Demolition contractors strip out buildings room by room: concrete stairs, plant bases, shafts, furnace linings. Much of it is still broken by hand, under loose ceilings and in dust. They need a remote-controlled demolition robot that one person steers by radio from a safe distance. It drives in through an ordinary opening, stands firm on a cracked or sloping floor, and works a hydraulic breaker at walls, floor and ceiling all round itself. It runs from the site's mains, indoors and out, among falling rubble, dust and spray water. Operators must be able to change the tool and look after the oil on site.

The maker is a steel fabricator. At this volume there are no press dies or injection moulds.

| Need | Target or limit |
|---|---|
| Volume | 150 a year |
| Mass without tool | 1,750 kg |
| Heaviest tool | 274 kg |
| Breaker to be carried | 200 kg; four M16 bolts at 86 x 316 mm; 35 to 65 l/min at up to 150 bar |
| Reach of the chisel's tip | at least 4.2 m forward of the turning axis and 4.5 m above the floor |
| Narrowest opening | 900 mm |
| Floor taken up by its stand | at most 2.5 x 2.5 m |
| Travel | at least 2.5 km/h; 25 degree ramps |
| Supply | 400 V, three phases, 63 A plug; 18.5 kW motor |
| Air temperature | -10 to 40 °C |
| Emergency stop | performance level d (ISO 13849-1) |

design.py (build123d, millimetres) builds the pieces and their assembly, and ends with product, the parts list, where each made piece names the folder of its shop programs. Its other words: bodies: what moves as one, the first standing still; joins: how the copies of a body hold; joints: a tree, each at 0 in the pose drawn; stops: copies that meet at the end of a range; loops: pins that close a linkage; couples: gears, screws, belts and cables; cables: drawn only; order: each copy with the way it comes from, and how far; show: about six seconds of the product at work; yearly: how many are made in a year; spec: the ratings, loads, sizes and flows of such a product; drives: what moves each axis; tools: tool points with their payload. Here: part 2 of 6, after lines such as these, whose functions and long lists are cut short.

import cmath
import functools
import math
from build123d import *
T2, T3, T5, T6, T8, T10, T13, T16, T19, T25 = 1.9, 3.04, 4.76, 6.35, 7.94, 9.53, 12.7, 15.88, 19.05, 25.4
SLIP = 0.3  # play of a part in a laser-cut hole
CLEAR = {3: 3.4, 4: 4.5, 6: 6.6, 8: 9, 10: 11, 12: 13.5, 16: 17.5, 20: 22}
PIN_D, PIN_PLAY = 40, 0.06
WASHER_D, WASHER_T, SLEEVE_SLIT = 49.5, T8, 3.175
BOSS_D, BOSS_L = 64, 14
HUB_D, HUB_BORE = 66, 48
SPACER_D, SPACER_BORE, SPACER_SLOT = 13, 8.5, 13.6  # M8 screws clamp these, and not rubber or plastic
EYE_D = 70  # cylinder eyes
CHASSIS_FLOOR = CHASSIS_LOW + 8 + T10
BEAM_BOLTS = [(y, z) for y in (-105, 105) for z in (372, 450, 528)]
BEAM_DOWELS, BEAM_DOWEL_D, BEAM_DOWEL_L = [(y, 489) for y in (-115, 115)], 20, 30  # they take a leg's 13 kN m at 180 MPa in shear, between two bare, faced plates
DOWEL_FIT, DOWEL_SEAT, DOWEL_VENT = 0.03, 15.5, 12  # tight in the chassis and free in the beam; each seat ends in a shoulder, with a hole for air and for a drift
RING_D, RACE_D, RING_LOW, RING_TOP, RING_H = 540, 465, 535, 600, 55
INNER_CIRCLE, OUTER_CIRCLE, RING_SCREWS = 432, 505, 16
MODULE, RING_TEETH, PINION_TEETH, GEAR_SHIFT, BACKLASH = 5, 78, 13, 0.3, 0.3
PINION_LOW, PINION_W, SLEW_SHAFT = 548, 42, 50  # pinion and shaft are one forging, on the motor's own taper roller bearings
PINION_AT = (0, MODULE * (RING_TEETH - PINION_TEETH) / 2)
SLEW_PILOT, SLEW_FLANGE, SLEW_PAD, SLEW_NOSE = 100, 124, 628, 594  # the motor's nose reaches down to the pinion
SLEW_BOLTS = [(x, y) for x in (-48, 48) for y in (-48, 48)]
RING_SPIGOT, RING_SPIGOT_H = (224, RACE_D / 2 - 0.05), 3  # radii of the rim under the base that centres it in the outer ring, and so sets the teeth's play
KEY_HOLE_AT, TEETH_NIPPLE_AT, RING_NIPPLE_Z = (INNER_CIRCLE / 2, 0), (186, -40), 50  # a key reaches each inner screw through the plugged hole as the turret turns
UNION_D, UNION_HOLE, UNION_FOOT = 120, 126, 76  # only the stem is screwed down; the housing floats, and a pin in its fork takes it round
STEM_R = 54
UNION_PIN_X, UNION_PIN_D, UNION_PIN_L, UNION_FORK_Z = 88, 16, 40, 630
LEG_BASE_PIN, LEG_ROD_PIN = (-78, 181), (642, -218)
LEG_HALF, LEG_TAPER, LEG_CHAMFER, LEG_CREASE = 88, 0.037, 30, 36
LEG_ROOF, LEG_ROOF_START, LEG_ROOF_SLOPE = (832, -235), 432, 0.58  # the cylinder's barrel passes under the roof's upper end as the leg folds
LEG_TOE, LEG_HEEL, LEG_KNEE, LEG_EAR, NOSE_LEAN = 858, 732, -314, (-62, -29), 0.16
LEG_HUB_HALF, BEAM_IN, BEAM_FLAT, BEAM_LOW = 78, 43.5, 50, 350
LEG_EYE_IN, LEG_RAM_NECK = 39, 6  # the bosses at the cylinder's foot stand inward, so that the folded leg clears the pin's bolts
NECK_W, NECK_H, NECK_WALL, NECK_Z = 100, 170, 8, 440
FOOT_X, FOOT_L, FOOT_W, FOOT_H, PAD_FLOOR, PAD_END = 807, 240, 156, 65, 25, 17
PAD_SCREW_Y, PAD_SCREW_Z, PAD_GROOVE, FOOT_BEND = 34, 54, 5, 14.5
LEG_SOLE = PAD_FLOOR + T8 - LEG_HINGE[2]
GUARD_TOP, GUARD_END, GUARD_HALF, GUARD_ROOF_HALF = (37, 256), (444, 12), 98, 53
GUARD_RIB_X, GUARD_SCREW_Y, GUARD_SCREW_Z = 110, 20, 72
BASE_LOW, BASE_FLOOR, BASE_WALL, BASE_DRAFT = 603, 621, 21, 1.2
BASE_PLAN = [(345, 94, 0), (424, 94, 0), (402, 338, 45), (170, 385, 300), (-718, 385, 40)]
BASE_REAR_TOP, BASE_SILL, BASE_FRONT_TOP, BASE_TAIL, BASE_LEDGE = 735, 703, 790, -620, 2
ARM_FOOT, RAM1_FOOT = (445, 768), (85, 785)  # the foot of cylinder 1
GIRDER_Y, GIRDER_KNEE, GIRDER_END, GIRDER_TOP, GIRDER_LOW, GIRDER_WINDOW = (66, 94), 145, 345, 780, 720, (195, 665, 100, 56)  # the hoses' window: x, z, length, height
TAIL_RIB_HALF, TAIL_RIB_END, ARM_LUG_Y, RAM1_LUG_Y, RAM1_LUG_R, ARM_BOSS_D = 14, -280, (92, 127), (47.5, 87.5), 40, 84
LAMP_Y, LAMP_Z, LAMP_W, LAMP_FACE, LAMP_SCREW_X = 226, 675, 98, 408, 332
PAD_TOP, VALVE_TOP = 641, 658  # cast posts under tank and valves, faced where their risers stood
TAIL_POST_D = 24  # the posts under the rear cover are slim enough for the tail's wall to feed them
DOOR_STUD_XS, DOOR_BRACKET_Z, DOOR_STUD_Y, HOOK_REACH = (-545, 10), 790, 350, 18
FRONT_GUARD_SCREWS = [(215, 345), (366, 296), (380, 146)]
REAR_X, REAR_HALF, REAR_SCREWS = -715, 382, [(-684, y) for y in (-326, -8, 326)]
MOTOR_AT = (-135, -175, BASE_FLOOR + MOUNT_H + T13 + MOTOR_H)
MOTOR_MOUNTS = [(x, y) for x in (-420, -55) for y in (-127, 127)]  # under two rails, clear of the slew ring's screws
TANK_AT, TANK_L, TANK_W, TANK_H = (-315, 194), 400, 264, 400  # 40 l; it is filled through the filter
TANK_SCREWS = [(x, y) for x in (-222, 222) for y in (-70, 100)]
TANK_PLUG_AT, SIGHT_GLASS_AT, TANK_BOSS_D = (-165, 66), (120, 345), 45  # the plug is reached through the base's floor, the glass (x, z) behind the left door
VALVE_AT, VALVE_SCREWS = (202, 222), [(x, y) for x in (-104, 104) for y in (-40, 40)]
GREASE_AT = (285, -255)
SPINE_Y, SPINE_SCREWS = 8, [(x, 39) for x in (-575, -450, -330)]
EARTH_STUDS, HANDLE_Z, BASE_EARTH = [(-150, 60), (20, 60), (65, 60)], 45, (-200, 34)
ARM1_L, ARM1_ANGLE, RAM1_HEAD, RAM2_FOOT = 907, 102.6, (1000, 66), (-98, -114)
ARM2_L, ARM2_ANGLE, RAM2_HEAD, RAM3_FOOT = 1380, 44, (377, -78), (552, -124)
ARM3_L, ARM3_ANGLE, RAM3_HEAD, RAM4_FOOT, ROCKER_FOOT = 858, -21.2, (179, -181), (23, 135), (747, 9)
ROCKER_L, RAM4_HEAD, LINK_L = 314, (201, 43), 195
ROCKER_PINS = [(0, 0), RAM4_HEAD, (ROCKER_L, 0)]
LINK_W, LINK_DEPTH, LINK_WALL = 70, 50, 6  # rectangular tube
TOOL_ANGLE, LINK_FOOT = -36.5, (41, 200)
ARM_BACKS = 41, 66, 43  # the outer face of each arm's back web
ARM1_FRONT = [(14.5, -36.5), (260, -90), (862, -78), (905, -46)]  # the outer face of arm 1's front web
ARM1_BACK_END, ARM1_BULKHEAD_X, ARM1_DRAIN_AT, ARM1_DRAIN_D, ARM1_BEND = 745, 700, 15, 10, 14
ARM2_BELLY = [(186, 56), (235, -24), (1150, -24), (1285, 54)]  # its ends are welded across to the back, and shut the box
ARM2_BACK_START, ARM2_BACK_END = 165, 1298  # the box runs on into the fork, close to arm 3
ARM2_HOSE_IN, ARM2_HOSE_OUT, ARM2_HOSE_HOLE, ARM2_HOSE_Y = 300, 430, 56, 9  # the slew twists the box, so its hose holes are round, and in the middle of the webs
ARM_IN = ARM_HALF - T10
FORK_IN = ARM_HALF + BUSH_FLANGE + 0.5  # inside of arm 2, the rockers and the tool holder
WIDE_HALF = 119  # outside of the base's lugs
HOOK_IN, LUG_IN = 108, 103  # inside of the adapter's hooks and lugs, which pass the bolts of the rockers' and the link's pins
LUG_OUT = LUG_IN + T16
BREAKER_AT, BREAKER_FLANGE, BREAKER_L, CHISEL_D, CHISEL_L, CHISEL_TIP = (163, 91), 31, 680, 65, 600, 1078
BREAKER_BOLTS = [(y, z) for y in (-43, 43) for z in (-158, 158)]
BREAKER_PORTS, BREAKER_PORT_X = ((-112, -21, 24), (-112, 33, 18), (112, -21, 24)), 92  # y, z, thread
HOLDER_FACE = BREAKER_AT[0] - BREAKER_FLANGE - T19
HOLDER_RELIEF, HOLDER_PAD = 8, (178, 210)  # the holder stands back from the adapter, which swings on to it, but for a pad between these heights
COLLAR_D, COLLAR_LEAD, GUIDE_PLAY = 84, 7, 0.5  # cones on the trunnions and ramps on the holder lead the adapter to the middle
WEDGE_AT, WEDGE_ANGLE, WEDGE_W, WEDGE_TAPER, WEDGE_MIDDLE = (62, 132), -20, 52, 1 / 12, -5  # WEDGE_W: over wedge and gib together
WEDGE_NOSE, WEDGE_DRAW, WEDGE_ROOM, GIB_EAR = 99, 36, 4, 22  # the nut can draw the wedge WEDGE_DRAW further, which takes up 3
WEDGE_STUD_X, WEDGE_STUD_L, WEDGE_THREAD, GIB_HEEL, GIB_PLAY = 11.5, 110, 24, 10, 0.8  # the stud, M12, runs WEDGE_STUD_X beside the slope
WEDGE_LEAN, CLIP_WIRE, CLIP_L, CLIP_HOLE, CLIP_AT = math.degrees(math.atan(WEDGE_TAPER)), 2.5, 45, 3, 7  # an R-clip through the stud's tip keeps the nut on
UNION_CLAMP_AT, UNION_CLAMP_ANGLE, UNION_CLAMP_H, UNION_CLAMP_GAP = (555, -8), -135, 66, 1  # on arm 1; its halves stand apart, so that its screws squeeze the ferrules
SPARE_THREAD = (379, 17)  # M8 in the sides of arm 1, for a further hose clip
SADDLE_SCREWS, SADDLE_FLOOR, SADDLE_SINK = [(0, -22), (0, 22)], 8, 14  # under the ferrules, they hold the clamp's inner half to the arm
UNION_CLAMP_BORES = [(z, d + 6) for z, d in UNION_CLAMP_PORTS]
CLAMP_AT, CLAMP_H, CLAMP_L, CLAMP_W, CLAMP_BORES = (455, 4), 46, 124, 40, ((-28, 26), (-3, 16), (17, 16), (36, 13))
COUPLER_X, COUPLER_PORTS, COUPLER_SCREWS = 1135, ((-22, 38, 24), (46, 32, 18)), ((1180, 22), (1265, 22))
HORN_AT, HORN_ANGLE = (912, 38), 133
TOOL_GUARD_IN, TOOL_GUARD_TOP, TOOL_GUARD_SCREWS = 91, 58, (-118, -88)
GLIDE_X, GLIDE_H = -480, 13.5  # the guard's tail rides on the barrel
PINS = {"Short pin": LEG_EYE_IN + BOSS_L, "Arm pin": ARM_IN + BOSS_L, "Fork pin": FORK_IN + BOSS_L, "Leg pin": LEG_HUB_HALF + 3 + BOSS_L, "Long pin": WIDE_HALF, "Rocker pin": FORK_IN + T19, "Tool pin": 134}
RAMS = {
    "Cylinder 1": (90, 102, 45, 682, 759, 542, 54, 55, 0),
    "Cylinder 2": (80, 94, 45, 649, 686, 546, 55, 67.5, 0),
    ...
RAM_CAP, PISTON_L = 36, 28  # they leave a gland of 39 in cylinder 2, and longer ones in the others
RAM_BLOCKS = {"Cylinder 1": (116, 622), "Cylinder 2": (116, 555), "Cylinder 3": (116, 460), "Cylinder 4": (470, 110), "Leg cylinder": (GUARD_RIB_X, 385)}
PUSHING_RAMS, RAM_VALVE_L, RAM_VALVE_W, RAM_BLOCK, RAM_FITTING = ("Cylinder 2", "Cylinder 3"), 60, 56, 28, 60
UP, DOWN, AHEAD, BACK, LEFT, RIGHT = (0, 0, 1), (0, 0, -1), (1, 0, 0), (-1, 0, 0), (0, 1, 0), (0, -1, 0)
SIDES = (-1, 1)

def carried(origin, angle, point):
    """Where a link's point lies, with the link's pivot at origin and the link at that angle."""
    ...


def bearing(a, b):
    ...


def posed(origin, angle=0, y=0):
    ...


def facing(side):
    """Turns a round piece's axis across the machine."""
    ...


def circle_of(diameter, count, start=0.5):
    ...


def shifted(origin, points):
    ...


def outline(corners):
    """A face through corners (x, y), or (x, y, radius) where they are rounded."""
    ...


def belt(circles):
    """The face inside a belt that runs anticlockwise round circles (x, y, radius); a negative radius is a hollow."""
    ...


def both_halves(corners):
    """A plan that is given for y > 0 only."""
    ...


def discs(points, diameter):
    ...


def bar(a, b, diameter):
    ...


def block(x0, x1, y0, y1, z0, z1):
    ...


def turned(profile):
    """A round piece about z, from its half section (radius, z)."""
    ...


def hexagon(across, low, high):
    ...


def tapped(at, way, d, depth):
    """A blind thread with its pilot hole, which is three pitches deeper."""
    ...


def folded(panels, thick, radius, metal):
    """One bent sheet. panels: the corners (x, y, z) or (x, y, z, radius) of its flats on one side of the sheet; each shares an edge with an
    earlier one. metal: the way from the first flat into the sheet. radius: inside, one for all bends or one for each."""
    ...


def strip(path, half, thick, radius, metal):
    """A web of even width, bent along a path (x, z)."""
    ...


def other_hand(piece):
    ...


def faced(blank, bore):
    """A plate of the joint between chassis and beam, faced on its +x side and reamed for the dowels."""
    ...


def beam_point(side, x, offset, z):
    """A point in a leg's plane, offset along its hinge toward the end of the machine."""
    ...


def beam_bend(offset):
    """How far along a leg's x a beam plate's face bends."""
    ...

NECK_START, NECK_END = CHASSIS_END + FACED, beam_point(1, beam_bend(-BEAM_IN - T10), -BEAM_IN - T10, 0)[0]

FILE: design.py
def make_beam_floor():
    gap = BEAM_IN - 0.2
    with BuildPart() as floor:
        with BuildSketch():
            add(outline(both_halves([beam_point(1, x, offset, 0)[:2] for x, offset in ((beam_bend(gap), gap), (-55, gap), (-55, -gap), (beam_bend(-gap), -gap))])))
        extrude(amount=T10)
    return floor.part


def make_beam_neck():
    with BuildPart() as neck:
        with BuildSketch(Plane.YZ):
            RectangleRounded(NECK_W, NECK_H, 2 * NECK_WALL)
            RectangleRounded(NECK_W - 2 * NECK_WALL, NECK_H - 2 * NECK_WALL, NECK_WALL, mode=Mode.SUBTRACT)
        extrude(amount=NECK_END - NECK_START)
    return neck.part


def beam_flange_blank():
    with BuildPart() as flange:
        with BuildSketch(Plane.YZ):
            add(outline([(-140, 342, 12), (140, 342, 12), (140, 560, 12), (-140, 560, 12)]))
            add(discs(BEAM_BOLTS, CLEAR[16]) + discs([(0, NECK_Z)], 70), mode=Mode.SUBTRACT)
        extrude(amount=T19)
    return flange.part


def make_beam_flange():
    return faced(beam_flange_blank(), BEAM_DOWEL_D + DOWEL_FIT)


# ---------------------------------------------------------------- Legs


def leg_half(x):
    return LEG_HALF - LEG_TAPER * x


def leg_roof(x):
    return LEG_ROOF[1] + (LEG_ROOF[0] - x) * LEG_ROOF_SLOPE


def leg_nose(drop):
    """The x at which a line this far below the roof meets the nose plate."""
    return (LEG_TOE - NOSE_LEAN * (leg_roof(0) - drop - LEG_SOLE)) / (1 - NOSE_LEAN * LEG_ROOF_SLOPE)


def make_leg():
    ridge = {s: [(x, s * (leg_half(x) - LEG_CHAMFER), leg_roof(x)) for x in (LEG_ROOF_START, leg_nose(0))] for s in SIDES}
    crease = [(x, leg_roof(x) - LEG_CREASE, 0) for x in (LEG_ROOF_START - 16, leg_nose(LEG_CREASE))]
    flank = [*crease, (LEG_TOE, LEG_SOLE, 0), (LEG_HEEL, LEG_SOLE, 0), (LEG_HEEL, LEG_KNEE, 30), (*LEG_EAR, 45), (-35, 70, 45), (60, 75, 100)]
    flanks = {s: [(x, s * leg_half(x), z, r) for x, z, r in flank] for s in SIDES}
    with BuildPart() as leg:
        add(folded([ridge[-1] + ridge[1][::-1], *(ridge[s] + flanks[s][1::-1] for s in SIDES), *flanks.values()], T6, 10, DOWN))
        lean = Vector(LEG_TAPER, 1, 0).normalized()
        for x, z in ((0, 0), LEG_ROD_PIN):
            for s in SIDES:
                centre, across = Vector(x, s * (leg_half(x) - T6 / 2), z), Vector(lean.X, s * lean.Y, 0)
                add(bar(centre - across * T6, centre + across * T6, BOSS_D + 2 * SLIP), mode=Mode.SUBTRACT)
    return leg.part


def make_leg_belly():
    slope = (LEG_KNEE - LEG_EAR[1]) / (LEG_HEEL - LEG_EAR[0])
    edge = [(x, leg_half(x) - T6 - 0.15, LEG_EAR[1] + slope * (x - LEG_EAR[0]) + 6) for x in (90, LEG_HEEL)]
    with BuildPart() as belly:
        extrude(Face(Wire.make_polygon(both_halves(edge))), amount=T6, dir=(-slope, 0, 1))
    return belly.part


def make_leg_nose():
    lean = math.hypot(1, NOSE_LEAN)
    rise = lambda drop: (leg_roof(leg_nose(drop)) - drop - LEG_SOLE) * lean
    half = [(28, 1.5, 0), (leg_half(LEG_TOE), 1.5, 0), (leg_half(leg_nose(LEG_CREASE)), rise(LEG_CREASE), 10), (leg_half(leg_nose(0)) - LEG_CHAMFER, rise(0), 10)]
    with BuildPart() as nose:
        with BuildSketch(Plane((LEG_TOE + 0.05, 0, LEG_SOLE), x_dir=LEFT, z_dir=(1, 0, NOSE_LEAN))):
            add(outline([(28, 92, 18), *half, *((-y, z, r) for y, z, r in reversed(half)), (-28, 92, 18)]))
        extrude(amount=T6)
    return nose.part


def make_foot():
    end = FOOT_L / 2 - PAD_END
    with BuildPart() as foot:
        add(strip([(-end, FOOT_H), (-end, PAD_FLOOR), (end, PAD_FLOOR), (end, FOOT_H)], FOOT_W / 2, T8, FOOT_BEND, AHEAD))
        add([bar((-end, s * PAD_SCREW_Y, PAD_SCREW_Z), (end, s * PAD_SCREW_Y, PAD_SCREW_Z), 8) for s in SIDES], mode=Mode.SUBTRACT)
    return foot.part


def make_foot_pad():
    """Hangs on four spacers, in slots that open downward."""
    end, inner = FOOT_L / 2, FOOT_L / 2 - PAD_END
    half = [(end - 34, 0, 15), (end, 22, 15), (end, FOOT_H, 4), (inner, FOOT_H, 0), (inner, PAD_FLOOR, FOOT_BEND + T8)]
    with BuildPart() as pad:
        with BuildSketch(Plane.XZ):
            add(outline(half + [(-x, z, r) for x, z, r in reversed(half)]))
        extrude(amount=FOOT_W / 2, both=True)
        for s in SIDES:
            for y in (-PAD_SCREW_Y, PAD_SCREW_Y):
                add(block(s * (end - PAD_GROOVE), s * end, y - 9, y + 9, 0, FOOT_H), mode=Mode.SUBTRACT)
                add(block(s * (inner - FOOT_BEND - T8 - 4), s * end, y - SPACER_SLOT / 2, y + SPACER_SLOT / 2, 0, PAD_SCREW_Z + SPACER_D / 2), mode=Mode.SUBTRACT)
    return pad.part


def make_leg_guard():
    angle, length, drop = bearing(GUARD_TOP, GUARD_END), math.dist(GUARD_TOP, GUARD_END), 56
    ridge = [GUARD_TOP, GUARD_END]
    crease = [carried(GUARD_TOP, angle, (x, -drop)) for x in (-90, length - 2)]
    cheek = [(*crease[0], 0), (*crease[1], 0), (*carried(GUARD_TOP, angle, (length - 2, -drop - 24)), 6), (crease[0][0] - 16, 91, 12)]
    roof = {s: [(x, s * GUARD_ROOF_HALF, z) for x, z in ridge] for s in SIDES}
    cheeks = {s: [(x, s * GUARD_HALF, z, r) for x, z, r in cheek] for s in SIDES}
    with BuildPart() as guard:
        add(folded([roof[-1] + roof[1][::-1], *(roof[s] + cheeks[s][1::-1] for s in SIDES), *cheeks.values()], T5, 8, DOWN))
    return guard.part


def make_guard_rib():
    """Hangs from the guard's roof, in the frame of the leg's cylinder."""
    angle = bearing(LEG_BASE_PIN, LEG_ROD_PIN)
    roof = carried((0, 0), -angle, (GUARD_TOP[0] - LEG_BASE_PIN[0], GUARD_TOP[1] - LEG_BASE_PIN[1]))
    slope = math.radians(bearing(GUARD_TOP, GUARD_END) - angle)
    top = roof[1] + (GUARD_RIB_X - roof[0]) * math.tan(slope) - T5 / math.cos(slope)
    with BuildPart() as rib:
        with BuildSketch(Plane.YZ.offset(GUARD_RIB_X)):
            add(outline([(-40, GUARD_SCREW_Z - 15, 6), (40, GUARD_SCREW_Z - 15, 6), (40, top), (-40, top)]))
            add(discs([(s * GUARD_SCREW_Y, GUARD_SCREW_Z) for s in SIDES], CLEAR[10]), mode=Mode.SUBTRACT)
        extrude(amount=-T13)
    return rib.part


# ---------------------------------------------------------------- Cylinders: bought, each on its pin with x along the rod


def ram_eye(half):
    with BuildPart() as eye:
        add(bar((0, -half, 0), (0, half, 0), EYE_D))
        add(bar((0, 0, 0), (0, 0, -EYE_D / 2 - 4), 26))  # collar round the grease nipple
        add(bar((0, 0, -EYE_D / 2), (0, 0, -EYE_D / 2 - 4), 16), mode=Mode.SUBTRACT)
        add(bar((0, 0, 0), (0, 0, -EYE_D / 2 - 3), 6.5))
    return eye.part


def ram_ports(ram):
    """The frames of the two hose fittings, the piston side's first: each on its mouth, with z into the cylinder."""
    r, roll, (valve, far) = RAMS[ram][1] / 2, RAMS[ram][-1], RAM_BLOCKS[ram]
    if ram == "Leg cylinder":
        return [Pos(valve - 30, s * 14, r + 5) * Rot(0, 90, 0) for s in SIDES]
    if ram == "Cylinder 1":
        return [Pos(valve + RAM_VALVE_L / 2 + s * 15, RAM_VALVE_W / 2 + 20, r + 15) * facing(-1) for s in SIDES]
    mouths = [(valve - 20, 0, r + 14), (far - RAM_FITTING, 0, r + 32)] if ram in PUSHING_RAMS else [(valve - RAM_FITTING, s * 14, r + 15) for s in SIDES]
    return [Rot(roll, 0, 0) * Pos(*mouth) * Rot(0, 90, 0) for mouth in mouths]


def hose_end(length):
    """A hose's ferrule and swivel nut on a port that lies length ahead."""
    return [bar((0, 0, 0), (0, 0, length), 16), hexagon(22, length - 16, length - 3), *([bar((0, 0, 0), (0, 0, length - 26), 21)] if length > 40 else [])]


def ram_plumbing(ram):
    """The valve, the block at the other end and the pipe between them, on top of the barrel."""
    r, (valve, far), half = RAMS[ram][1] / 2, RAM_BLOCKS[ram], RAM_VALVE_W / 2
    if ram == "Leg cylinder":  # its valve carries the guard, and the pipe runs along its side, clear of the leg's roof
        return [block(valve, valve + 45, -34, 34, 20, GUARD_SCREW_Z + 14), block(valve + 28, valve + 50, 20, r + 14, -9, 36), block(far, far + RAM_BLOCK, r - 8, r + 14, -12, 12), bar((valve + 40, r + 7, 0), (far, r + 7, 0), 12)]
    if ram in PUSHING_RAMS:
        return [block(valve, valve + 50, -21, 21, r - 8, r + 27), block(far, far + RAM_BLOCK, -13, 13, r - 8, r + 46), bar((valve + 20, 0, r + 6), (far, 0, r + 6), 8)]
    cartridges = [bar((valve + RAM_VALVE_L - 10, s * 14, r + 15), (valve + RAM_VALVE_L + 14, s * 14, r + 15), 19) for s in SIDES]
    return [block(valve, valve + RAM_VALVE_L, -half, half, r - 14, r + 28), *cartridges, block(far, far + RAM_BLOCK, -12, 12, r - 8, r + 16), bar((valve + 20, 0, r + 7), (far + 10, 0, r + 7), 12)]


def ram_cap(ram):
    """From the foot's pin to the floor of the bore."""
    return RAM_CAP + LEG_RAM_NECK * (ram == "Leg cylinder")


def make_barrel(ram):
    bore, outside, rod, length, _, stroke, half, _, roll = RAMS[ram]
    r, cap = outside / 2, ram_cap(ram)
    with BuildPart() as barrel:
        add(turned([(0, cap - 14), (r - 14, cap - 14), (r, cap - 6), (r, length - 16), (r - 1.5, length - 15), (r, length - 14), (r, length - 2), (r - 2, length), (0, length)]).moved(Rot(0, 90, 0)))
        add(ram_eye(half))
        add([solid.moved(Rot(roll, 0, 0)) for solid in ram_plumbing(ram)])
        if ram == "Leg cylinder":
            add([bar((0, 0, 0), (0, 0, 30), 16).moved(port) for port in ram_ports(ram)])
            add([bar((GUARD_RIB_X, s * GUARD_SCREW_Y, GUARD_SCREW_Z), (GUARD_RIB_X + 20, s * GUARD_SCREW_Y, GUARD_SCREW_Z), 10) for s in SIDES], mode=Mode.SUBTRACT)
        else:
            lengths = (20, 20) if ram == "Cylinder 1" else (20 if ram in PUSHING_RAMS else RAM_FITTING, RAM_FITTING)
            add([solid.moved(port) for port, length in zip(ram_ports(ram), lengths) for solid in hose_end(length)])
        add([bar((cap, 0, 0), (cap + stroke + PISTON_L, 0, 0), bore), bar((cap, 0, 0), (length, 0, 0), rod + 0.1), bar((0, -half, 0), (0, half, 0), PIN_D)], mode=Mode.SUBTRACT)
    return barrel.part


def make_rod(ram):
    bore, _, rod, _, closed, _, _, half, _ = RAMS[ram]
    tail, r = ram_cap(ram) - closed, bore / 2 - 0.05
    seal = [(r, tail + 11), (r - 1, tail + 11), (r - 1, tail + 21), (r, tail + 21)]
    with BuildPart() as piston:
        add(turned([(0, tail), (r, tail), *seal, (r, tail + PISTON_L), (rod / 2, tail + PISTON_L), (rod / 2, -36), (rod / 2 + 5, -32), (rod / 2 + 5, 0), (0, 0)]).moved(Rot(0, 90, 0)))
        add(ram_eye(half))
        if ram == "Cylinder 4":  # an arm on the eye carries the guard
            add(Solid.extrude(Plane.XZ * outline([(-10, 10), (-10, TOOL_GUARD_TOP - T3 - 4), (-20, TOOL_GUARD_TOP - T3), (-135, TOOL_GUARD_TOP - T3), (-135, 43), (-55, 43), (-35, 10)]), (0, 40, 0)).moved(Pos(0, -20, 0)))
            add([bar((x, 0, 43), (x, 0, TOOL_GUARD_TOP), 8) for x in TOOL_GUARD_SCREWS], mode=Mode.SUBTRACT)
        add(bar((0, -half, 0), (0, half, 0), PIN_D), mode=Mode.SUBTRACT)
    return piston.part


# ---------------------------------------------------------------- Arm


def link_plate(circles, thick, hubs=(), bosses=(), threads=()):
    with BuildPart() as plate:
        with BuildSketch(Plane.XZ):
            add(belt(circles))
            add(discs(hubs, HUB_D + SLIP) + discs(bosses, BOSS_D + SLIP) + discs(threads, 8), mode=Mode.SUBTRACT)
        extrude(amount=thick / 2, both=True)
    return plate.part


CLAMP_SCREWS = [(0, s * 52) for s in SIDES]
HORN_SCREWS = [(x, 0) for x in (-30, 10)]


def make_arm1_side():
    circles = [(*RAM2_FOOT, 45), (55, -206, -100), (850, -46, 40), (ARM1_L, 0, 58), (*RAM1_HEAD, 45), (810, 180, -100), (640, 28, 50), (400, 256, -200), (0, 0, 55)]
    return link_plate(circles, T10, [(0, 0), (ARM1_L, 0)], [RAM1_HEAD, RAM2_FOOT], [SPARE_THREAD, *(carried(UNION_CLAMP_AT, UNION_CLAMP_ANGLE, p) for p in SADDLE_SCREWS)])


def make_arm1_front():
    root, foot, top, _ = ARM1_FRONT
    with BuildPart() as web:
        add(strip(ARM1_FRONT, ARM_IN, T8, ARM1_BEND, AHEAD))
        with BuildSketch(Plane(posed(root, bearing(root, foot)))):
            add(discs([(ARM1_DRAIN_AT, 0)], ARM1_DRAIN_D))  # vents and drains the box
        with BuildSketch(Plane(posed(foot, bearing(foot, top)))):
            with Locations((518, 0)):
                SlotOverall(136, 70)
        extrude(amount=T13, both=True, mode=Mode.SUBTRACT)
    return web.part


def make_arm1_back():
    """It starts on the foot's hub, and its bulkhead stands on the inside of the front web."""
    _, foot, top, _ = ARM1_FRONT
    slope = math.radians(bearing(foot, top))
    front = foot[1] + (ARM1_BULKHEAD_X - foot[0]) * math.tan(slope) + T8 / math.cos(slope)
    with BuildPart() as web:
        add(strip([(0, T8), (ARM1_BACK_END, T8), (ARM1_BULKHEAD_X, front - ARM_BACKS[0] + T8)], ARM_IN, T8, ARM1_BEND, DOWN))
    return web.part

def make_arm2_side():
    circles = [(0, 0, 62), (215, -20, 100), (575, -120, 70), (1150, -245, -205), (ARM2_L, 0, 60), (1200, 22, 55), (260, 20, 60)]
    threads = [*shifted(CLAMP_AT, CLAMP_SCREWS), *COUPLER_SCREWS, *(carried(HORN_AT, HORN_ANGLE, p) for p in HORN_SCREWS)]
    return link_plate(circles, T10, [], [(0, 0), (ARM2_L, 0), RAM2_HEAD, RAM3_FOOT], threads)


def make_arm2_back():
    with BuildPart() as web:
        with BuildSketch():
            add(outline(both_halves([(ARM2_BACK_END, FORK_IN), (ARM2_BACK_START, FORK_IN)])))
            with Locations((ARM2_HOSE_IN, 0)):
                Circle(ARM2_HOSE_HOLE / 2, mode=Mode.SUBTRACT)  # the hoses of cylinder 3 go in here
        extrude(amount=T6)
    return web.part


def make_arm2_belly():
    with BuildPart() as web:
        add(strip(ARM2_BELLY, FORK_IN, T6, 12, AHEAD))
        with BuildSketch():
            with Locations((ARM2_HOSE_OUT, 0)):
                Circle(ARM2_HOSE_HOLE / 2)  # and come out here
        extrude(amount=-30, mode=Mode.SUBTRACT)
    return web.part


def make_arm3_side():
    circles = [(0, 0, 58), (*RAM3_HEAD, 45), (338, -176, -100), (ARM3_L, 0, 46), (*ROCKER_FOOT, 46), (188, 141, -90), (*RAM4_FOOT, 45)]
    return link_plate(circles, T10, [(0, 0), ROCKER_FOOT, (ARM3_L, 0)], [RAM3_HEAD, RAM4_FOOT])


def make_arm3_back():
    with BuildPart() as web:
        with BuildSketch():
            add(outline(both_halves([(ROCKER_FOOT[0] - 21, ARM_IN), (45, ARM_IN)])))
        extrude(amount=T8)
    return web.part


def make_arm3_belly():
    with BuildPart() as web:
        add(strip([(42, 30), (120, -82), (812, -42)], ARM_IN, T8, 12, AHEAD))
    return web.part


def make_rocker(bore=PIN_D):
    """Its neck bears 225 MPa with the cylinder stalled at PEAK_BAR."""
    with BuildPart() as rocker:
        with BuildSketch(Plane.XZ):
            add(belt([(0, 0, 46), (122, -82, -95), (ROCKER_L, 0, 46), (160, 22, 88)]))
            add(discs(ROCKER_PINS, bore), mode=Mode.SUBTRACT)
        extrude(amount=T19 / 2, both=True)
    return rocker.part


def make_link_tube():
    """Its ends are hollowed to the hubs; its outside is drawn at the least that the tube is sold with."""
    with BuildPart() as tube:
        with BuildSketch(Plane.YZ):
            RectangleRounded(LINK_W, LINK_DEPTH, 2 * LINK_WALL)
            offset(amount=-0.2)
            RectangleRounded(LINK_W - 2 * LINK_WALL, LINK_DEPTH - 2 * LINK_WALL, LINK_WALL, mode=Mode.SUBTRACT)
        extrude(amount=LINK_L)
        add([bar((x, -LINK_W, 0), (x, LINK_W, 0), HUB_D + SLIP) for x in (0, LINK_L)], mode=Mode.SUBTRACT)
    return tube.part


def wedge_slope(y):
    """Where the wedge and its gib meet; their outer edges are parallel, and bear flat in the slots."""
    return WEDGE_MIDDLE + WEDGE_TAPER * y


def on_wedge_stud(along, aside=0):
    """A point some way along the stud from the wedge's nose."""
    return carried((wedge_slope(WEDGE_NOSE), WEDGE_NOSE), -WEDGE_LEAN, (WEDGE_STUD_X + aside, along))


def wedge_stud_place(along):
    return Pos(*on_wedge_stud(along)) * Rot(0, 0, -WEDGE_LEAN) * facing(1)


def wedge_slot(behind, ahead, height):
    """behind, ahead: the room that it leaves at those edges."""
    corners = both_halves([(WEDGE_W / 2 + ahead, height / 2), (-WEDGE_W / 2 - behind, height / 2)])
    return outline([carried(WEDGE_AT, WEDGE_ANGLE, corner) for corner in corners])


def make_holder_side():
    front, (low, high) = HOLDER_FACE - HOLDER_RELIEF, HOLDER_PAD
    edge = [(front - 20, low - 16), (front, low - 16), (HOLDER_FACE, low), (HOLDER_FACE, high), (front, high + 8), (front - 20, high + 8)]
    with BuildPart() as side:
        with BuildSketch(Plane.XZ):
            add([belt([(0, 0, 42), (front - 13, -28, 13), (front - 13, high - 5, 13), (*LINK_FOOT, 46), (-92, 118, -100)]), outline(edge)])
            add([*discs([(0, 0), LINK_FOOT], BOSS_D + SLIP), wedge_slot(WEDGE_ROOM, 0, T19 + 2 * SLIP)], mode=Mode.SUBTRACT)
        extrude(amount=T13 / 2, both=True)
    return side.part


def make_holder_ramp():
    """Stands out from a side of the holder, and steers the adapter's lug past the pin's bolt; y runs out from the side."""
    height, rear = LUG_IN - GUIDE_PLAY - FORK_IN - T13, LINK_FOOT[0] + BOSS_D / 2 + 3
    with BuildPart() as ramp:
        with BuildSketch():
            add(outline([(rear, 0), (HOLDER_FACE - 4, 0), (HOLDER_FACE - 4, height - 9, 2), (rear + 14, height, 10), (rear, height, 2)]))
        extrude(amount=T13 / 2, both=True)
    return ramp.part


def make_holder_web():
    """It backs the sides where the wedge bears on them."""
    with BuildPart() as web:
        with BuildSketch(Plane.YZ):
            add(outline([(-FORK_IN, -10), (FORK_IN, -10), (FORK_IN, 158), (-FORK_IN, 158)]))
        extrude(amount=-T13)
    return web.part


def make_wedge():
    """A stud in its nose and a nut draw it along the gib. The two spread, and pull the adapter against the trunnions and the holder's pads."""
    w, head = WEDGE_W / 2, -LUG_OUT - WEDGE_DRAW - 2
    nose = [(w, WEDGE_NOSE - WEDGE_TAPER * (w - wedge_slope(WEDGE_NOSE)), 2), (wedge_slope(WEDGE_NOSE), WEDGE_NOSE, 3)]
    with BuildPart() as wedge:
        with BuildSketch():
            add(outline([(wedge_slope(head - 12), head - 12, 3), (w + 12, head - 12, 3), (w + 12, head), (w, head), *nose]))
        extrude(amount=T19 / 2, both=True)
        add(tapped((0, 0, 0), DOWN, 12, WEDGE_THREAD + 3).moved(wedge_stud_place(0)), mode=Mode.SUBTRACT)
    return wedge.part


def make_gib():
    """Its two heels hook over the adapter's lugs, and its ear takes the wedge's nut."""
    w, heel, toe, seat = WEDGE_W / 2, LUG_OUT, -LUG_OUT - GIB_PLAY - 16, WEDGE_DRAW + GIB_EAR
    ear = [(*on_wedge_stud(WEDGE_DRAW, -WEDGE_STUD_X), 3), (*on_wedge_stud(WEDGE_DRAW, 14), 2), (*on_wedge_stud(seat, 14), 2), (*on_wedge_stud(seat, -54), 8)]
    back = [(-w - GIB_HEEL, heel), (-w, heel), (-w, -heel - GIB_PLAY), (-w - GIB_HEEL, -heel - GIB_PLAY), (-w - GIB_HEEL, toe, 6)]
    with BuildPart() as gib:
        with BuildSketch():
            add(outline([(wedge_slope(toe), toe, 3), *ear, *back]))
        extrude(amount=T19 / 2, both=True)
        add(bar((0, 0, 0), (0, 0, GIB_EAR), CLEAR[12]).moved(wedge_stud_place(WEDGE_DRAW)), mode=Mode.SUBTRACT)
    return gib.part


def make_adapter_plate():
    half = [(140, -188, 15), (176, -70, 40), (176, 70, 40), (140, 184, 15)]
    with BuildPart() as plate:
        with BuildSketch(Plane.YZ):
            add(outline(half + [(-y, z, r) for y, z, r in reversed(half)]))
            with Locations((-120, -4), (120, -4)):
                RectangleRounded(60, 100, 20, mode=Mode.SUBTRACT)  # the tool hoses pass here
            add(discs(BREAKER_BOLTS, 16), mode=Mode.SUBTRACT)
        extrude(amount=T19)
    return plate.part


def make_adapter_hook(stock=0):
    """Cylinder 4, pushing at PEAK_BAR, pulls on each with 38 kN at most, which is 280 MPa in its seat. stock: left there for milling."""
    seat = (BOSS_D + SLIP) / 2 - stock
    mouth = [(seat, 22, 8), (seat, -seat, seat - 0.1), (-seat, -seat, seat - 0.1), (-seat, 12, 6), (-88, 10, 8), (-80, 46, 8)]
    with BuildPart() as hook:
        with BuildSketch(Plane.XZ):
            add(outline([(HOLDER_FACE, -90), (HOLDER_FACE, 30), *mouth, (-118, 46, 22), (-120, -42, 60), (-48, -90, 70)]))
        extrude(amount=T25 / 2, both=True)
    return hook.part


def make_adapter_lug():
    with BuildPart() as lug:
        with BuildSketch(Plane.XZ):
            add(outline([(HOLDER_FACE, 95), (HOLDER_FACE, 250), (-8, 242, 45), (-8, 140, 25), (40, 95, 20)]))
            add(wedge_slot(0, WEDGE_ROOM, T19 + WEDGE_ROOM), mode=Mode.SUBTRACT)
        extrude(amount=T16 / 2, both=True)
    return lug.part


def make_tool_guard():
    """Rides with the rod of cylinder 4, over its barrel."""
    outer, tail, front = TOOL_GUARD_IN + T3, -770, -72
    roof = [(x, s * outer, TOOL_GUARD_TOP) for x, s in ((tail, -1), (front, -1), (front, 1), (tail, 1))]
    cheek = [(tail, TOOL_GUARD_TOP, 0), (front, TOOL_GUARD_TOP, 0), (44, 38, 36), (44, -42, 36), (-640, -48, 30), (tail, -15, 10)]
    with BuildPart() as guard:
        add(folded([roof, *([(x, s * outer, z, r) for x, z, r in cheek] for s in SIDES)], T3, 5, DOWN))
        add(bar((0, -outer, 0), (0, outer, 0), WASHER_D + 4), mode=Mode.SUBTRACT)
        add([bar((x, 0, 0), (x, 0, TOOL_GUARD_TOP), CLEAR[8]) for x in (*TOOL_GUARD_SCREWS, GLIDE_X)], mode=Mode.SUBTRACT)
    return guard.part


def make_glide():
    return turned([(0, -GLIDE_H), (17, -GLIDE_H), (20, 3 - GLIDE_H), (20, 0), (4, 0), (4, -10), (0, -10)])


@functools.cache
def make_left_coupler_guard():
    x0, x1, root, low, top, gap, out = COUPLER_X, 1305, 1200, -48, 100, 21, 72  # ahead of root, a gap lets the tool guard's tail by
    back = [(x0, 0, low), (x1 - 20, 0, low, 20), (x1, 0, 45, 20), (x1, 0, top - 22, 8), (root + 22, 0, top - 22), (root, 0, top), (x0 + 22, 0, top), (x0, 0, top - 22)]
    shelf = [(x0, 0, low), (x0, 0, top - 22), (x0, out - 8, top - 22, 8), (x0, out - 8, low, 15)]
    wing = [(root, 0, top), (x0 + 22, 0, top), (x0 + 22, gap, top), (x0 - 70, gap, top, 6), (x0 - 70, out, top, 8), (x1, out, top, 8), (x1, gap, top, 6), (root, gap, top)]
    with BuildPart() as guard:
        add(folded([back, shelf, wing], T6, 6, LEFT))
        add([bar((x, 0, z), (x, T6, z), CLEAR[8]) for x, z in COUPLER_SCREWS], mode=Mode.SUBTRACT)
        add([bar((x0, y, z), (x0 + T6, y, z), d + 0.5) for z, y, d in COUPLER_PORTS], mode=Mode.SUBTRACT)
    return guard.part


def make_right_coupler_guard():
    return other_hand(make_left_coupler_guard())


def make_hose_horn():
    with BuildPart() as horn:
        with BuildSketch(Plane.XZ):
            add(outline([(-50, -18, 6), (50, -26, 10), (326, -26, 6), (271, 30, 8), (60, 26, 10), (-50, 18, 6)]))
            add(discs(HORN_SCREWS, CLEAR[8]), mode=Mode.SUBTRACT)
        extrude(amount=T8)
    return horn.part


def clamp_half(height, bores, gap=0, hole=CLEAR[8]):
    """One of two halves, so that a hose comes out with its fittings on."""
    with BuildPart() as clamp:
        add(block(-CLAMP_W / 2, CLAMP_W / 2, -CLAMP_L / 2, CLAMP_L / 2, 0, (height - gap) / 2))
        fillet(clamp.edges().filter_by(Axis.Z), 5)
        add([bar((-CLAMP_W, y, height / 2), (CLAMP_W, y, height / 2), d) for y, d in bores], mode=Mode.SUBTRACT)
        add([bar((x, y, 0), (x, y, height), hole) for x, y in CLAMP_SCREWS], mode=Mode.SUBTRACT)
    return clamp.part


def make_hose_clamp():
    return clamp_half(CLAMP_H, CLAMP_BORES)


def make_union_clamp():
    return clamp_half(UNION_CLAMP_H, UNION_CLAMP_BORES, UNION_CLAMP_GAP)


def make_union_saddle():
    with BuildPart() as saddle:
        add(clamp_half(UNION_CLAMP_H, UNION_CLAMP_BORES, UNION_CLAMP_GAP, 8))
        for d, low in ((CLEAR[8], 0), (SADDLE_SINK, SADDLE_FLOOR)):
            add([bar((x, y, low), (x, y, UNION_CLAMP_H), d) for x, y in SADDLE_SCREWS], mode=Mode.SUBTRACT)
    return saddle.part


def make_clamp_plate():
    with BuildPart() as plate:
        with BuildSketch():
            RectangleRounded(CLAMP_W, CLAMP_L, 5)
            add(discs(CLAMP_SCREWS, CLEAR[8]), mode=Mode.SUBTRACT)
        extrude(amount=T5)
    return plate.part


UNION_TAIL, UNION_L, COUPLING_L = 22, {24: 96, 18: 72}, {24: 232, 18: 142}  # lengths by thread
BULKHEAD_TAIL, COUPLING_GAP, CONE_L = 32, 14, 7  # ISO 8434-1: the tail takes the guard and a nut of its own, and the coupling tightens on its cone of 24 degrees, clear of that nut
FERRULE_L = CLAMP_W + 2


def hose_union(d, tail):
    """Hexagon, swivel nut and ferrule, on a tail (radius, z) from its tip."""
    r, end = d / 2, UNION_L[d]
    with BuildPart() as union:
        add(turned([(0, tail[0][1]), *tail, (r, 0.5), (r, end - 50), (r + 3, end - 47), (r + 3, end), (0, end)]))
        add([hexagon(d + 8, 0, 10), hexagon(d + 6, 13, end - 54 + 24 - d)])
        add(bar((0, 0, tail[0][1]), (0, 0, end), d - 12), mode=Mode.SUBTRACT)
    return union.part


def sealing_cone(d):
    """Its wide end lies on z = 0, and it points to -z."""
    mouth = d / 2 - 3
    return turned([(0, -CONE_L), (mouth - CONE_L * math.tan(math.radians(12)), -CONE_L), (mouth, 0), (0, 0)])


def make_hose_union(d):
    """Its shoulder seals on a port of the breaker."""
    return hose_union(d, [(d / 2 - 1, -UNION_TAIL), (d / 2, 1 - UNION_TAIL)])


def make_line_union(d):
    """Joins two hoses; the clamp on arm 1 holds the upper one's ferrule."""
    return hose_union(d, [(d / 2 + 3, -FERRULE_L), (d / 2 + 3, 0.5)])


def make_bulkhead_union(d):
    with BuildPart() as union:
        add(hose_union(d, [(d / 2 - 1, -BULKHEAD_TAIL), (d / 2, 1 - BULKHEAD_TAIL)]))
        add(sealing_cone(d).moved(Pos(0, 0, -BULKHEAD_TAIL) * Rot(180, 0, 0)), mode=Mode.SUBTRACT)
    return union.part


def make_quick_coupling(d):
    r, end, reach = d / 2, COUPLING_L[d], BULKHEAD_TAIL - COUPLING_GAP
    sleeve = [(r + wider, end * share) for wider, share in ((4, 0), (4, 0.2), (9, 0.21), (9, 0.36), (7, 0.37), (7, 0.39), (9, 0.4), (9, 0.5), (4, 0.52), (4, 0.62), (0, 0.63), (0, 0.8), (3, 0.81), (3, 1))]
    with BuildPart() as coupling:
        add([turned([(0, 0), *sleeve, (0, end)]), hexagon(d + 10, 0, end * 0.15), hexagon(d + 10, end * 0.54, end * 0.61), hexagon(d + 6, end * 0.68, end * 0.76)])
        add(bar((0, 0, 0), (0, 0, reach + 1), d), mode=Mode.SUBTRACT)
        add([sealing_cone(d).moved(Pos(0, 0, reach)), bar((0, 0, reach), (0, 0, reach + 1), d - 6)])
        add(bar((0, 0, 0), (0, 0, end), d - 12), mode=Mode.SUBTRACT)
    return coupling.part


# ---------------------------------------------------------------- Breaker: bought; x runs from the flange to the chisel

# x, half width, belly, back, radius of the back's edges
BREAKER_ROWS = [(0, 95, -140, 140, 70), (6, 91, -126, 127, 70), (20, 86, -112, 114, 70), (60, 80, -104, 110, 66), (220, 76, -92, 108, 62), (380, 72, -78, 98, 56), (430, 71, -80, 88, 42), (480, 70, -92, 74, 26), (550, 70, -98, 72, 20), (590, 70, -84, 72, 18), (620, 76, -80, 78, 12), (BREAKER_L, 76, -78, 78, 10)]
PORT_BLOCK_ROWS = [(60, 30), (80, 17), (88, 7), (100, 2), (129, 0), (134, -6)]  # y, and how far the block has grown there
ACCUMULATOR_SCREWS = [(x, y) for x in (118, 148, 178) for y in (-62, 62)]
RETAINER_X, RETAINER_Y, RETAINER_W, PISTON_D, CHISEL_TRAVEL = 530, 36, 46, 70, (-1, 17)


def retainer(side, low, high):
    with BuildPart() as piece:
        with BuildSketch(Plane.XY.offset(low)):
            with Locations((RETAINER_X, side * RETAINER_Y)):
                SlotOverall(RETAINER_W, 18)
        extrude(amount=high - low)
    return piece.part


def make_breaker_body():
    with BuildPart() as body:
        for x, half, belly, back, r in BREAKER_ROWS:
            with BuildSketch(Plane.YZ.offset(x)):
                add(outline([(-half, belly, min(r, 30)), (half, belly, min(r, 30)), (half, back, r), (-half, back, r)]))
        loft(ruled=True)
        with BuildSketch(Plane.YZ.offset(BREAKER_L)):  # the nose's flanks fall away from a crease
            add([outline([(s * 77, 0), (s * 67, v * 90), (s * 90, v * 90)]) for s in SIDES for v in SIDES])
        extrude(amount=-95, mode=Mode.SUBTRACT)
        with BuildSketch(Plane.YZ):
            RectangleRounded(310, 360, 20)
            with Locations((-150, -6), (150, -6)):
                RectangleRounded(116, 112, 14, mode=Mode.SUBTRACT)
            add(discs(BREAKER_BOLTS, CLEAR[16]) + discs([(y, z) for y in (-128, 128) for z in (-156, 156)], 22), mode=Mode.SUBTRACT)
        extrude(amount=-BREAKER_FLANGE)
        for s in SIDES:  # port blocks
            for y, grown in PORT_BLOCK_ROWS:
                with BuildSketch(Plane.XZ.offset(-s * y)):
                    add(outline([(BREAKER_PORT_X, -72 - grown / 3, 14), (150 + grown, -72 - grown / 3, 16), (182 + 2 * grown, -30, 16), (140 + grown, 54 + grown / 3, 14), (BREAKER_PORT_X, 54 + grown / 3, 14)]))
            loft(ruled=True)
            for x, z in ((118, 34), (118, -52), (152, -12)):  # socket plugs
                add([bar((x, s * 132, z), (x, s * 134, z), 19), hexagon(8, 126, 134).moved(Pos(x, 0, z) * facing(s))], mode=Mode.SUBTRACT)
        for x, half, belly in ((60, 55, -120), (110, 68, -146), (200, 68, -150), (290, 52, -118), (330, 40, -86)):  # housing of the accumulator
            with BuildSketch(Plane.YZ.offset(x)):
                add(outline([(-half, belly, 24), (half, belly, 24), (half, -50), (-half, -50)]))
        loft(ruled=True)
        add(block(104, 192, -80, 80, -124, -160), mode=Mode.SUBTRACT)
        add([bar((20, 0, 0), (CHISEL_TIP - CHISEL_L, 0, 0), PISTON_D + 0.1), bar((400, 0, 0), (BREAKER_L, 0, 0), CHISEL_D + 0.4), bar((580, 0, 0), (BREAKER_L, 0, 0), 88)], mode=Mode.SUBTRACT)
        add([retainer(s, -60, 100) for s in SIDES] + [bar((RETAINER_X, -80, -76), (RETAINER_X, 80, -76), 14)], mode=Mode.SUBTRACT)
        add([bar((BREAKER_PORT_X, y, z), (BREAKER_PORT_X + UNION_TAIL + 2, y, z), d) for y, z, d in BREAKER_PORTS], mode=Mode.SUBTRACT)
        add([bar((x, y, 96), (x, y, 130), 12) for x, y in ((75, -42), (150, -30))], mode=Mode.SUBTRACT)
        add([bar((BREAKER_L - 12, 0, s * 62), (BREAKER_L, 0, s * 62), 9) for s in SIDES], mode=Mode.SUBTRACT)  # holes for the dust spray
    return body.part


def make_breaker_accumulator():
    with BuildPart() as cover:
        with BuildSketch(Plane.XY.offset(-124)):
            with Locations((148, 0)):
                RectangleRounded(88, 140, 14)
        extrude(amount=-28)
        chamfer(cover.edges().group_by(Axis.Z)[0], 4)
        add([bar((x, y, -152), (x, y, -140), 19) for x, y in ACCUMULATOR_SCREWS], mode=Mode.SUBTRACT)
        add([bar((x, y, -150), (x, y, -140), 15) for x, y in ACCUMULATOR_SCREWS])
        add([hexagon(8, -150, -145).moved(Pos(x, y)) for x, y in ACCUMULATOR_SCREWS], mode=Mode.SUBTRACT)
    return cover.part


def make_breaker_piston():
    anvil = CHISEL_TIP - CHISEL_L
    return turned([(0, 110), (26, 110), (26, 180), (PISTON_D / 2, 185), (PISTON_D / 2, 330), (30, 335), (30, anvil - 2), (28, anvil), (0, anvil)])


def make_breaker_bush():
    return turned([(CHISEL_D / 2 + 0.2, 580), (44, 580), (44, BREAKER_L), (54, BREAKER_L), (54, BREAKER_L + 25), (51, BREAKER_L + 28), (CHISEL_D / 2 + 0.2, BREAKER_L + 28)])


def make_breaker_retainer():
    return retainer(0, -60, 62)


def make_chisel():
    r, anvil = CHISEL_D / 2, CHISEL_TIP - CHISEL_L
    with BuildPart() as chisel:
        add(turned([(0, anvil), (r - 3, anvil), (r, anvil + 4), (r, CHISEL_TIP - 106), (2, CHISEL_TIP), (0, CHISEL_TIP)]))
        with BuildSketch(Plane.YZ):
            with Locations([(s * RETAINER_Y, RETAINER_X - sum(CHISEL_TRAVEL) / 2) for s in SIDES]):
                SlotOverall(RETAINER_W + CHISEL_TRAVEL[1] - CHISEL_TRAVEL[0], 18.2, rotation=90)
        extrude(amount=r, both=True, mode=Mode.SUBTRACT)
    return chisel.part


# ---------------------------------------------------------------- Slew ring and its drive


def gear_outline(teeth, root, tip, thicker):
    """Involute teeth, one of them on +x; thicker: what is added to a tooth on the pitch circle."""
    pitch, pressure = MODULE * teeth / 2, math.radians(20)
    base = pitch * math.cos(pressure)
    involute = lambda angle: math.tan(angle) - angle
    half = lambda r: math.degrees((math.pi / 2 + 2 * GEAR_SHIFT * math.tan(pressure) + thicker / MODULE) / teeth + involute(pressure) - involute(math.acos(min(base / r, 1))))
    start = max(root, base + 0.2)
    radii = [start + (tip - start) * k**1.5 / 8 for k in range(5)]
    edges = []
    for k in range(teeth):
        at = lambda r, angle: carried((0, 0), k * 360 / teeth + angle, (r, 0))
        for s in SIDES:
            edges += [Edge.make_three_point_arc(*(at(r, s * half(r)) for r in part)) for part in ((radii[:3], radii[2:]) if teeth < 30 else (radii[::2],))]
        edges.append(Edge.make_three_point_arc(at(tip, -half(tip)), at(tip, 0), at(tip, half(tip))))
        foot = half(start) + (3 if start > root else 0)
        if start > root:  # the fillet that the hob leaves
            edges += [Edge.make_three_point_arc(at(start, s * half(start)), at(root + 0.9, s * (half(start) + 0.8)), at(root, s * foot)) for s in SIDES]
        edges.append(Edge.make_three_point_arc(at(root, foot), at(root, 180 / teeth), at(root, 360 / teeth - foot)))
    return Face(Wire(edges))


def make_slew_inner_ring():
    pitch, race = MODULE * RING_TEETH / 2, RACE_D / 2
    with BuildPart() as ring:
        add(turned([(pitch - 8, 0), (race - 0.05, 0), (race - 0.05, 22), (race + 8, 30), (race - 0.05, 38), (race - 0.05, RING_H), (pitch - 8, RING_H)]))
        extrude(gear_outline(RING_TEETH, pitch - MODULE * (0.8 - GEAR_SHIFT), pitch + MODULE * (1.25 + GEAR_SHIFT), BACKLASH), amount=RING_H, dir=UP, mode=Mode.SUBTRACT)
        with Locations([(x, y, RING_H) for x, y in circle_of(INNER_CIRCLE, RING_SCREWS)]):
            CounterBoreHole(CLEAR[12] / 2, 10, 13)
    return ring.part


def make_slew_outer_ring():
    race, top = RACE_D / 2, RING_TOP - RING_LOW
    with BuildPart() as ring:
        add(turned([(race + 0.05, top - RING_H), (RING_D / 2 - 1, top - RING_H), (RING_D / 2, top - RING_H + 1), (RING_D / 2, top), (race + 0.85, top), (race + 0.05, top - 0.8), (race + 0.05, 38), (race + 8.1, 30), (race + 0.05, 22)]))
        add([bar((0, s * RING_D / 2, RING_NIPPLE_Z), (0, s * (RING_D / 2 - 9), RING_NIPPLE_Z), 6) for s in SIDES], mode=Mode.SUBTRACT)
        add([bar((x, y, top), (x, y, top - 28), 12) for x, y in circle_of(OUTER_CIRCLE, RING_SCREWS)], mode=Mode.SUBTRACT)
    return ring.part


def make_slew_motor():
    """Bearing housing and brake below, motor above."""
    nose, pilot = SLEW_NOSE - SLEW_PAD, SLEW_PILOT / 2 - 0.03
    with BuildPart() as motor:
        with BuildSketch():
            RectangleRounded(SLEW_FLANGE, SLEW_FLANGE, 14)
            add(discs(SLEW_BOLTS, CLEAR[12]), mode=Mode.SUBTRACT)
        extrude(amount=14)
        add(turned([(0, nose), (pilot - 1, nose), (pilot, nose + 1), (pilot, 55), (52, 58), (52, 125), (44, 132), (44, 235), (40, 240), (0, 240)]))
        add(block(-30, 30, 30, 80, 160, 230))  # cross-port relief valves
        add([bar((0, 0, nose), (0, 0, 120), SLEW_SHAFT + 0.1), bar((0, 0, 70), (0, 0, 110), 76)], mode=Mode.SUBTRACT)
    return motor.part


def make_slew_shaft():
    """Its origin lies at the pinion's underside."""
    pitch, r, flange = MODULE * PINION_TEETH / 2, SLEW_SHAFT / 2, SLEW_PAD - PINION_LOW
    with BuildPart() as shaft:
        extrude(gear_outline(PINION_TEETH, pitch - MODULE * (1.25 - GEAR_SHIFT), pitch + MODULE * (1 + GEAR_SHIFT), -BACKLASH), amount=PINION_W, dir=UP)
        add(turned([(0, PINION_W), (r, PINION_W), (r, flange + 70.1), (37, flange + 70.1), (37, flange + 109.9), (0, flange + 109.9)]))
    return shaft.part


def make_union_stem():
    with BuildPart() as stem:
        add(turned([(0, CHASSIS_FLOOR), (STEM_R, CHASSIS_FLOOR), (STEM_R, 480), (35, 480), (35, 644), (42, 644), (42, 650), (0, 650)]))  # the housing turns between its shoulder and its collar
        add([bar((x, y, CHASSIS_FLOOR), (x, y, CHASSIS_FLOOR + 22), 10) for x, y in circle_of(UNION_FOOT, 4)] + [bar((0, 0, CHASSIS_FLOOR + 30), (0, 0, 650), 40)], mode=Mode.SUBTRACT)
    return stem.part


def make_union_housing():
    with BuildPart() as housing:
        with BuildSketch(Plane.XY.offset(UNION_FORK_Z)):
            add(outline(both_halves([(UNION_PIN_X + 14, 18, 4), (0, 18)])))
            with Locations((UNION_PIN_X + 8, 0)):
                SlotCenterToCenter(24, UNION_PIN_D + 0.4, mode=Mode.SUBTRACT)
        extrude(amount=10)
        add(turned([(0, 480.2), (UNION_D / 2, 480.2), (UNION_D / 2, 668), (36, 668), (36, 690), (0, 690)]))  # the slip ring is on top
        add([bar((0, 0, 480), (0, 0, 650), 70.1), bar((0, 0, 643.8), (0, 0, 650.2), 85)], mode=Mode.SUBTRACT)
    return housing.part


# ---------------------------------------------------------------- Base casting


def base_plan(inset):
    with BuildSketch() as plan:
        add(outline(both_halves([(x, y, r or 8) for x, y, r in BASE_PLAN])))
        if inset:
            offset(amount=-inset)
    return plan.sketch.face()


def side_view(corners, half=500):
    """A side view (x, z), drawn right across."""
    face = corners if isinstance(corners, Face) else outline(corners)
    return Solid.extrude((Plane.XZ * face).moved(Pos(0, -half, 0)), (0, 2 * half, 0))


def drafted(face, low, high, draft=BASE_DRAFT):
    with BuildPart() as piece:
        extrude(face.moved(Pos(0, 0, low)), amount=high - low, dir=UP, taper=draft)
    return piece.part


def tail_post(at, low, high):
    """TAIL_POST_D across at the rear cover's seat."""
    radii = [TAIL_POST_D / 2 + (BASE_REAR_TOP - z) * math.tan(math.radians(BASE_DRAFT)) for z in (low, high)]
    return Solid.make_cone(*radii, high - low, Plane((*at, low)))


def base_lug(circles, inner, outer, side):
    lean = 240 * math.tan(math.radians(BASE_DRAFT))
    slab = outline([(side * inner, BASE_LOW), (side * outer, BASE_LOW), (side * (outer - lean), BASE_LOW + 240), (side * (inner + lean), BASE_LOW + 240)])
    return side_view(belt(circles)) & Solid.extrude(Plane.YZ * slab, (600, 0, 0))


def lamp_window(side):
    with BuildPart() as window:
        with BuildSketch(Plane.YZ.offset(372)):
            with Locations((side * LAMP_Y, LAMP_Z)):
                RectangleRounded(LAMP_W + 8, LAMP_W + 6, 24)
        extrude(amount=70)
    return window.part


def lifting_window(side):
    """Its rim is bevelled, for a sling."""
    (x0, y0, _), (x1, y1, _) = BASE_PLAN[2:4]
    wall = Plane((318, side * 355, 668), x_dir=(x0 - x1, side * (y0 - y1), 0), z_dir=(y1 - y0, side * (x0 - x1), 0))
    with BuildPart() as window:
        for out, wider in ((-27, 0), (-9, 0), (3, 10), (27, 10)):
            with BuildSketch(wall.offset(out)):
                with Locations((7 - wider / 2, 0)):
                    RectangleRounded(190 + wider, 76 + 2 * wider, 12 + wider / 2)
        loft(ruled=True)
    return window.part


BASE_POSTS = {  # what stands on cast posts: the posts' top, their thread and their places
    "rear cover": (BASE_REAR_TOP, 8, REAR_SCREWS),
    "doors": (DOOR_BRACKET_Z, 8, [(x, s * DOOR_STUD_Y) for x in DOOR_STUD_XS for s in SIDES]),
    "front guards": (BASE_FRONT_TOP, 8, [(x, s * y) for x, y in FRONT_GUARD_SCREWS for s in SIDES]),
    "tank": (PAD_TOP, 10, shifted(TANK_AT, TANK_SCREWS)),
    "valves": (VALVE_TOP, 10, shifted(VALVE_AT, VALVE_SCREWS)),
}
GREASE_SCREWS = [(0, -48), (0, 48)]
FLOOR_THREADS = {24: [KEY_HOLE_AT], 10: [*shifted(MOTOR_AT, MOTOR_MOUNTS), *SPINE_SCREWS], 8: [*((LAMP_SCREW_X, s * LAMP_Y) for s in SIDES), *shifted(GREASE_AT, GREASE_SCREWS)], 6: [BASE_EARTH, TEETH_NIPPLE_AT]}
PAD_THREADS = {12: shifted(PINION_AT, SLEW_BOLTS)}
DRAIN_HOLE_AT, DRAIN_HOLE_D = shifted(TANK_AT, [TANK_PLUG_AT])[0], 38
BASE_PINS = (ARM_FOOT, WIDE_HALF), (RAM1_FOOT, PINS["Fork pin"])  # each with half its length
RING_SEAT = RING_D / 2 + 2  # outer radius of the seat under the floor


def girder_plan(half, lug, end):
    """One face of the girders: half out from the middle, and lug where they end in the arm's lugs."""
    with BuildSketch() as plan:
        Circle(half)
        add(outline(both_halves([(end, lug), (285, lug, 100), (GIRDER_KNEE, half, 100), (0, half)])))
    return plan.sketch.face()

def base_girders():
    (inner, outer), (lug_in, lug_out), (x, z, length, height) = GIRDER_Y, ARM_LUG_Y, GIRDER_WINDOW
    rib = outline(both_halves([(-(inner + outer) / 2, TAIL_RIB_HALF), (TAIL_RIB_END, TAIL_RIB_HALF, 8)]))
    with BuildPart() as girders:
        add([drafted(girder_plan(outer, lug_out - 2, GIRDER_END), BASE_LOW, GIRDER_TOP), drafted(rib, BASE_LOW, GIRDER_TOP)])
        add(drafted(girder_plan(inner, lug_in + 2, GIRDER_END + 5), BASE_LOW, GIRDER_TOP, -BASE_DRAFT), mode=Mode.SUBTRACT)
        add(side_view([(TAIL_RIB_END, BASE_FLOOR - 5), (400, BASE_FLOOR - 5), (400, GIRDER_TOP), (RAM1_FOOT[0], GIRDER_TOP), (0, GIRDER_LOW, 60), (-outer, GIRDER_LOW, 60), (TAIL_RIB_END, BASE_FLOOR + 8)]), mode=Mode.INTERSECT)
        with BuildSketch(Plane.XZ):
            with Locations((x, z)):
                SlotOverall(length, height)
        extrude(amount=lug_out, both=True, mode=Mode.SUBTRACT)
    return girders.part


@functools.cache
def base_casting(stock=0):
    """The base before it is drilled; stock: what is left on the faces that are milled."""
    top, tail = BASE_FRONT_TOP, BASE_TAIL
    rear = BASE_PLAN[-1][0]
    flank = [(tail, BASE_LOW), (520, BASE_LOW), (520, top), (184, top, 6), (154, BASE_SILL, 8), (-606, BASE_REAR_TOP, 100), (rear - 2, BASE_REAR_TOP), (rear - 2, BASE_REAR_TOP - 12)]
    ledge = block(100, 520, -500, 500, BASE_REAR_TOP, top + 1) - drafted(base_plan(BASE_LEDGE), BASE_LOW, top + 1)
    body = (drafted(base_plan(0), BASE_LOW, top) & side_view(flank)) - ledge
    with BuildPart() as room:
        extrude(base_plan(BASE_WALL - 3.5).moved(Pos(0, 0, top + 5)), amount=top + 5 - BASE_FLOOR, dir=DOWN, taper=BASE_DRAFT)
        add(side_view([(tail + 10, BASE_FLOOR), (520, BASE_FLOOR), (520, top + 5), (rear + 15, top + 5), (rear + 16, BASE_REAR_TOP - 4)]), mode=Mode.INTERSECT)
        fillet(room.faces().sort_by(Axis.Z)[0].edges(), 5)
    with BuildPart() as base:
        add(body)
        add(room.part, mode=Mode.SUBTRACT)
        add([Solid.make_cone(18, 14.5, height + stock - BASE_LOW - 5, Plane((x, y, BASE_LOW + 5))) for height, _, places in BASE_POSTS.values() for x, y in places if height <= VALVE_TOP])
        add(Solid.extrude(Plane.YZ.offset(300) * outline([(-100, 680), (100, 680), (104, top + 5), (-104, top + 5)]), (70, 0, 0)), mode=Mode.SUBTRACT)  # arm 1 swings here
        add([tail_post(at, BASE_LOW + 5, BASE_REAR_TOP) & body for at in REAR_SCREWS])
        for height, _, places in (BASE_POSTS["doors"], BASE_POSTS["front guards"]):
            add([Solid.make_cone(19, 14.5, height - BASE_LOW - 5, Plane((x, y, BASE_LOW + 5))) for x, y in places])
        add([drafted(belt([(x, y, 21), (x + 60 * (abs(y) < 300), y + math.copysign(60, y) * (abs(y) > 300), 24)]), BASE_LOW + 5, top) & body for name in ("doors", "front guards") for x, y in BASE_POSTS[name][2]])  # ribs tie the tall posts to the wall
        add(base_girders())
        for s in SIDES:
            add(base_lug([(285, BASE_LOW + 4, 12), (414, BASE_LOW + 4, 12), (*ARM_FOOT, 62), (345, 765, 30)], *ARM_LUG_Y, s))
            add(bar((ARM_FOOT[0], s * (FORK_IN - stock), ARM_FOOT[1]), (ARM_FOOT[0], s * (ARM_LUG_Y[0] + 15), ARM_FOOT[1]), ARM_BOSS_D))
            add(base_lug([(RAM1_FOOT[0] - 35, BASE_LOW + 10, 8), (RAM1_FOOT[0] + 50, BASE_LOW + 10, 8), (*RAM1_FOOT, RAM1_LUG_R)], *RAM1_LUG_Y, s))
            add([lamp_window(s), lifting_window(s)], mode=Mode.SUBTRACT)
        add(drafted(outline([(x, PINION_AT[1] + y, 15) for x, y in both_halves([(s * (SLEW_FLANGE / 2 + 1), SLEW_FLANGE / 2 + 1) for s in (1, -1)])]), BASE_FLOOR - 1, SLEW_PAD + stock, 5))
        inner, spigot = RING_SPIGOT
        low = RING_TOP - RING_SPIGOT_H
        seat = [(RING_SEAT - 1, low)] if stock else [(spigot, low), (spigot, RING_TOP), (RING_SEAT - 0.15, RING_TOP)]
        add(turned([(inner, low), *seat, (RING_SEAT + 1, BASE_LOW + 1), (inner - 1, BASE_LOW + 1)]))
    return base.part
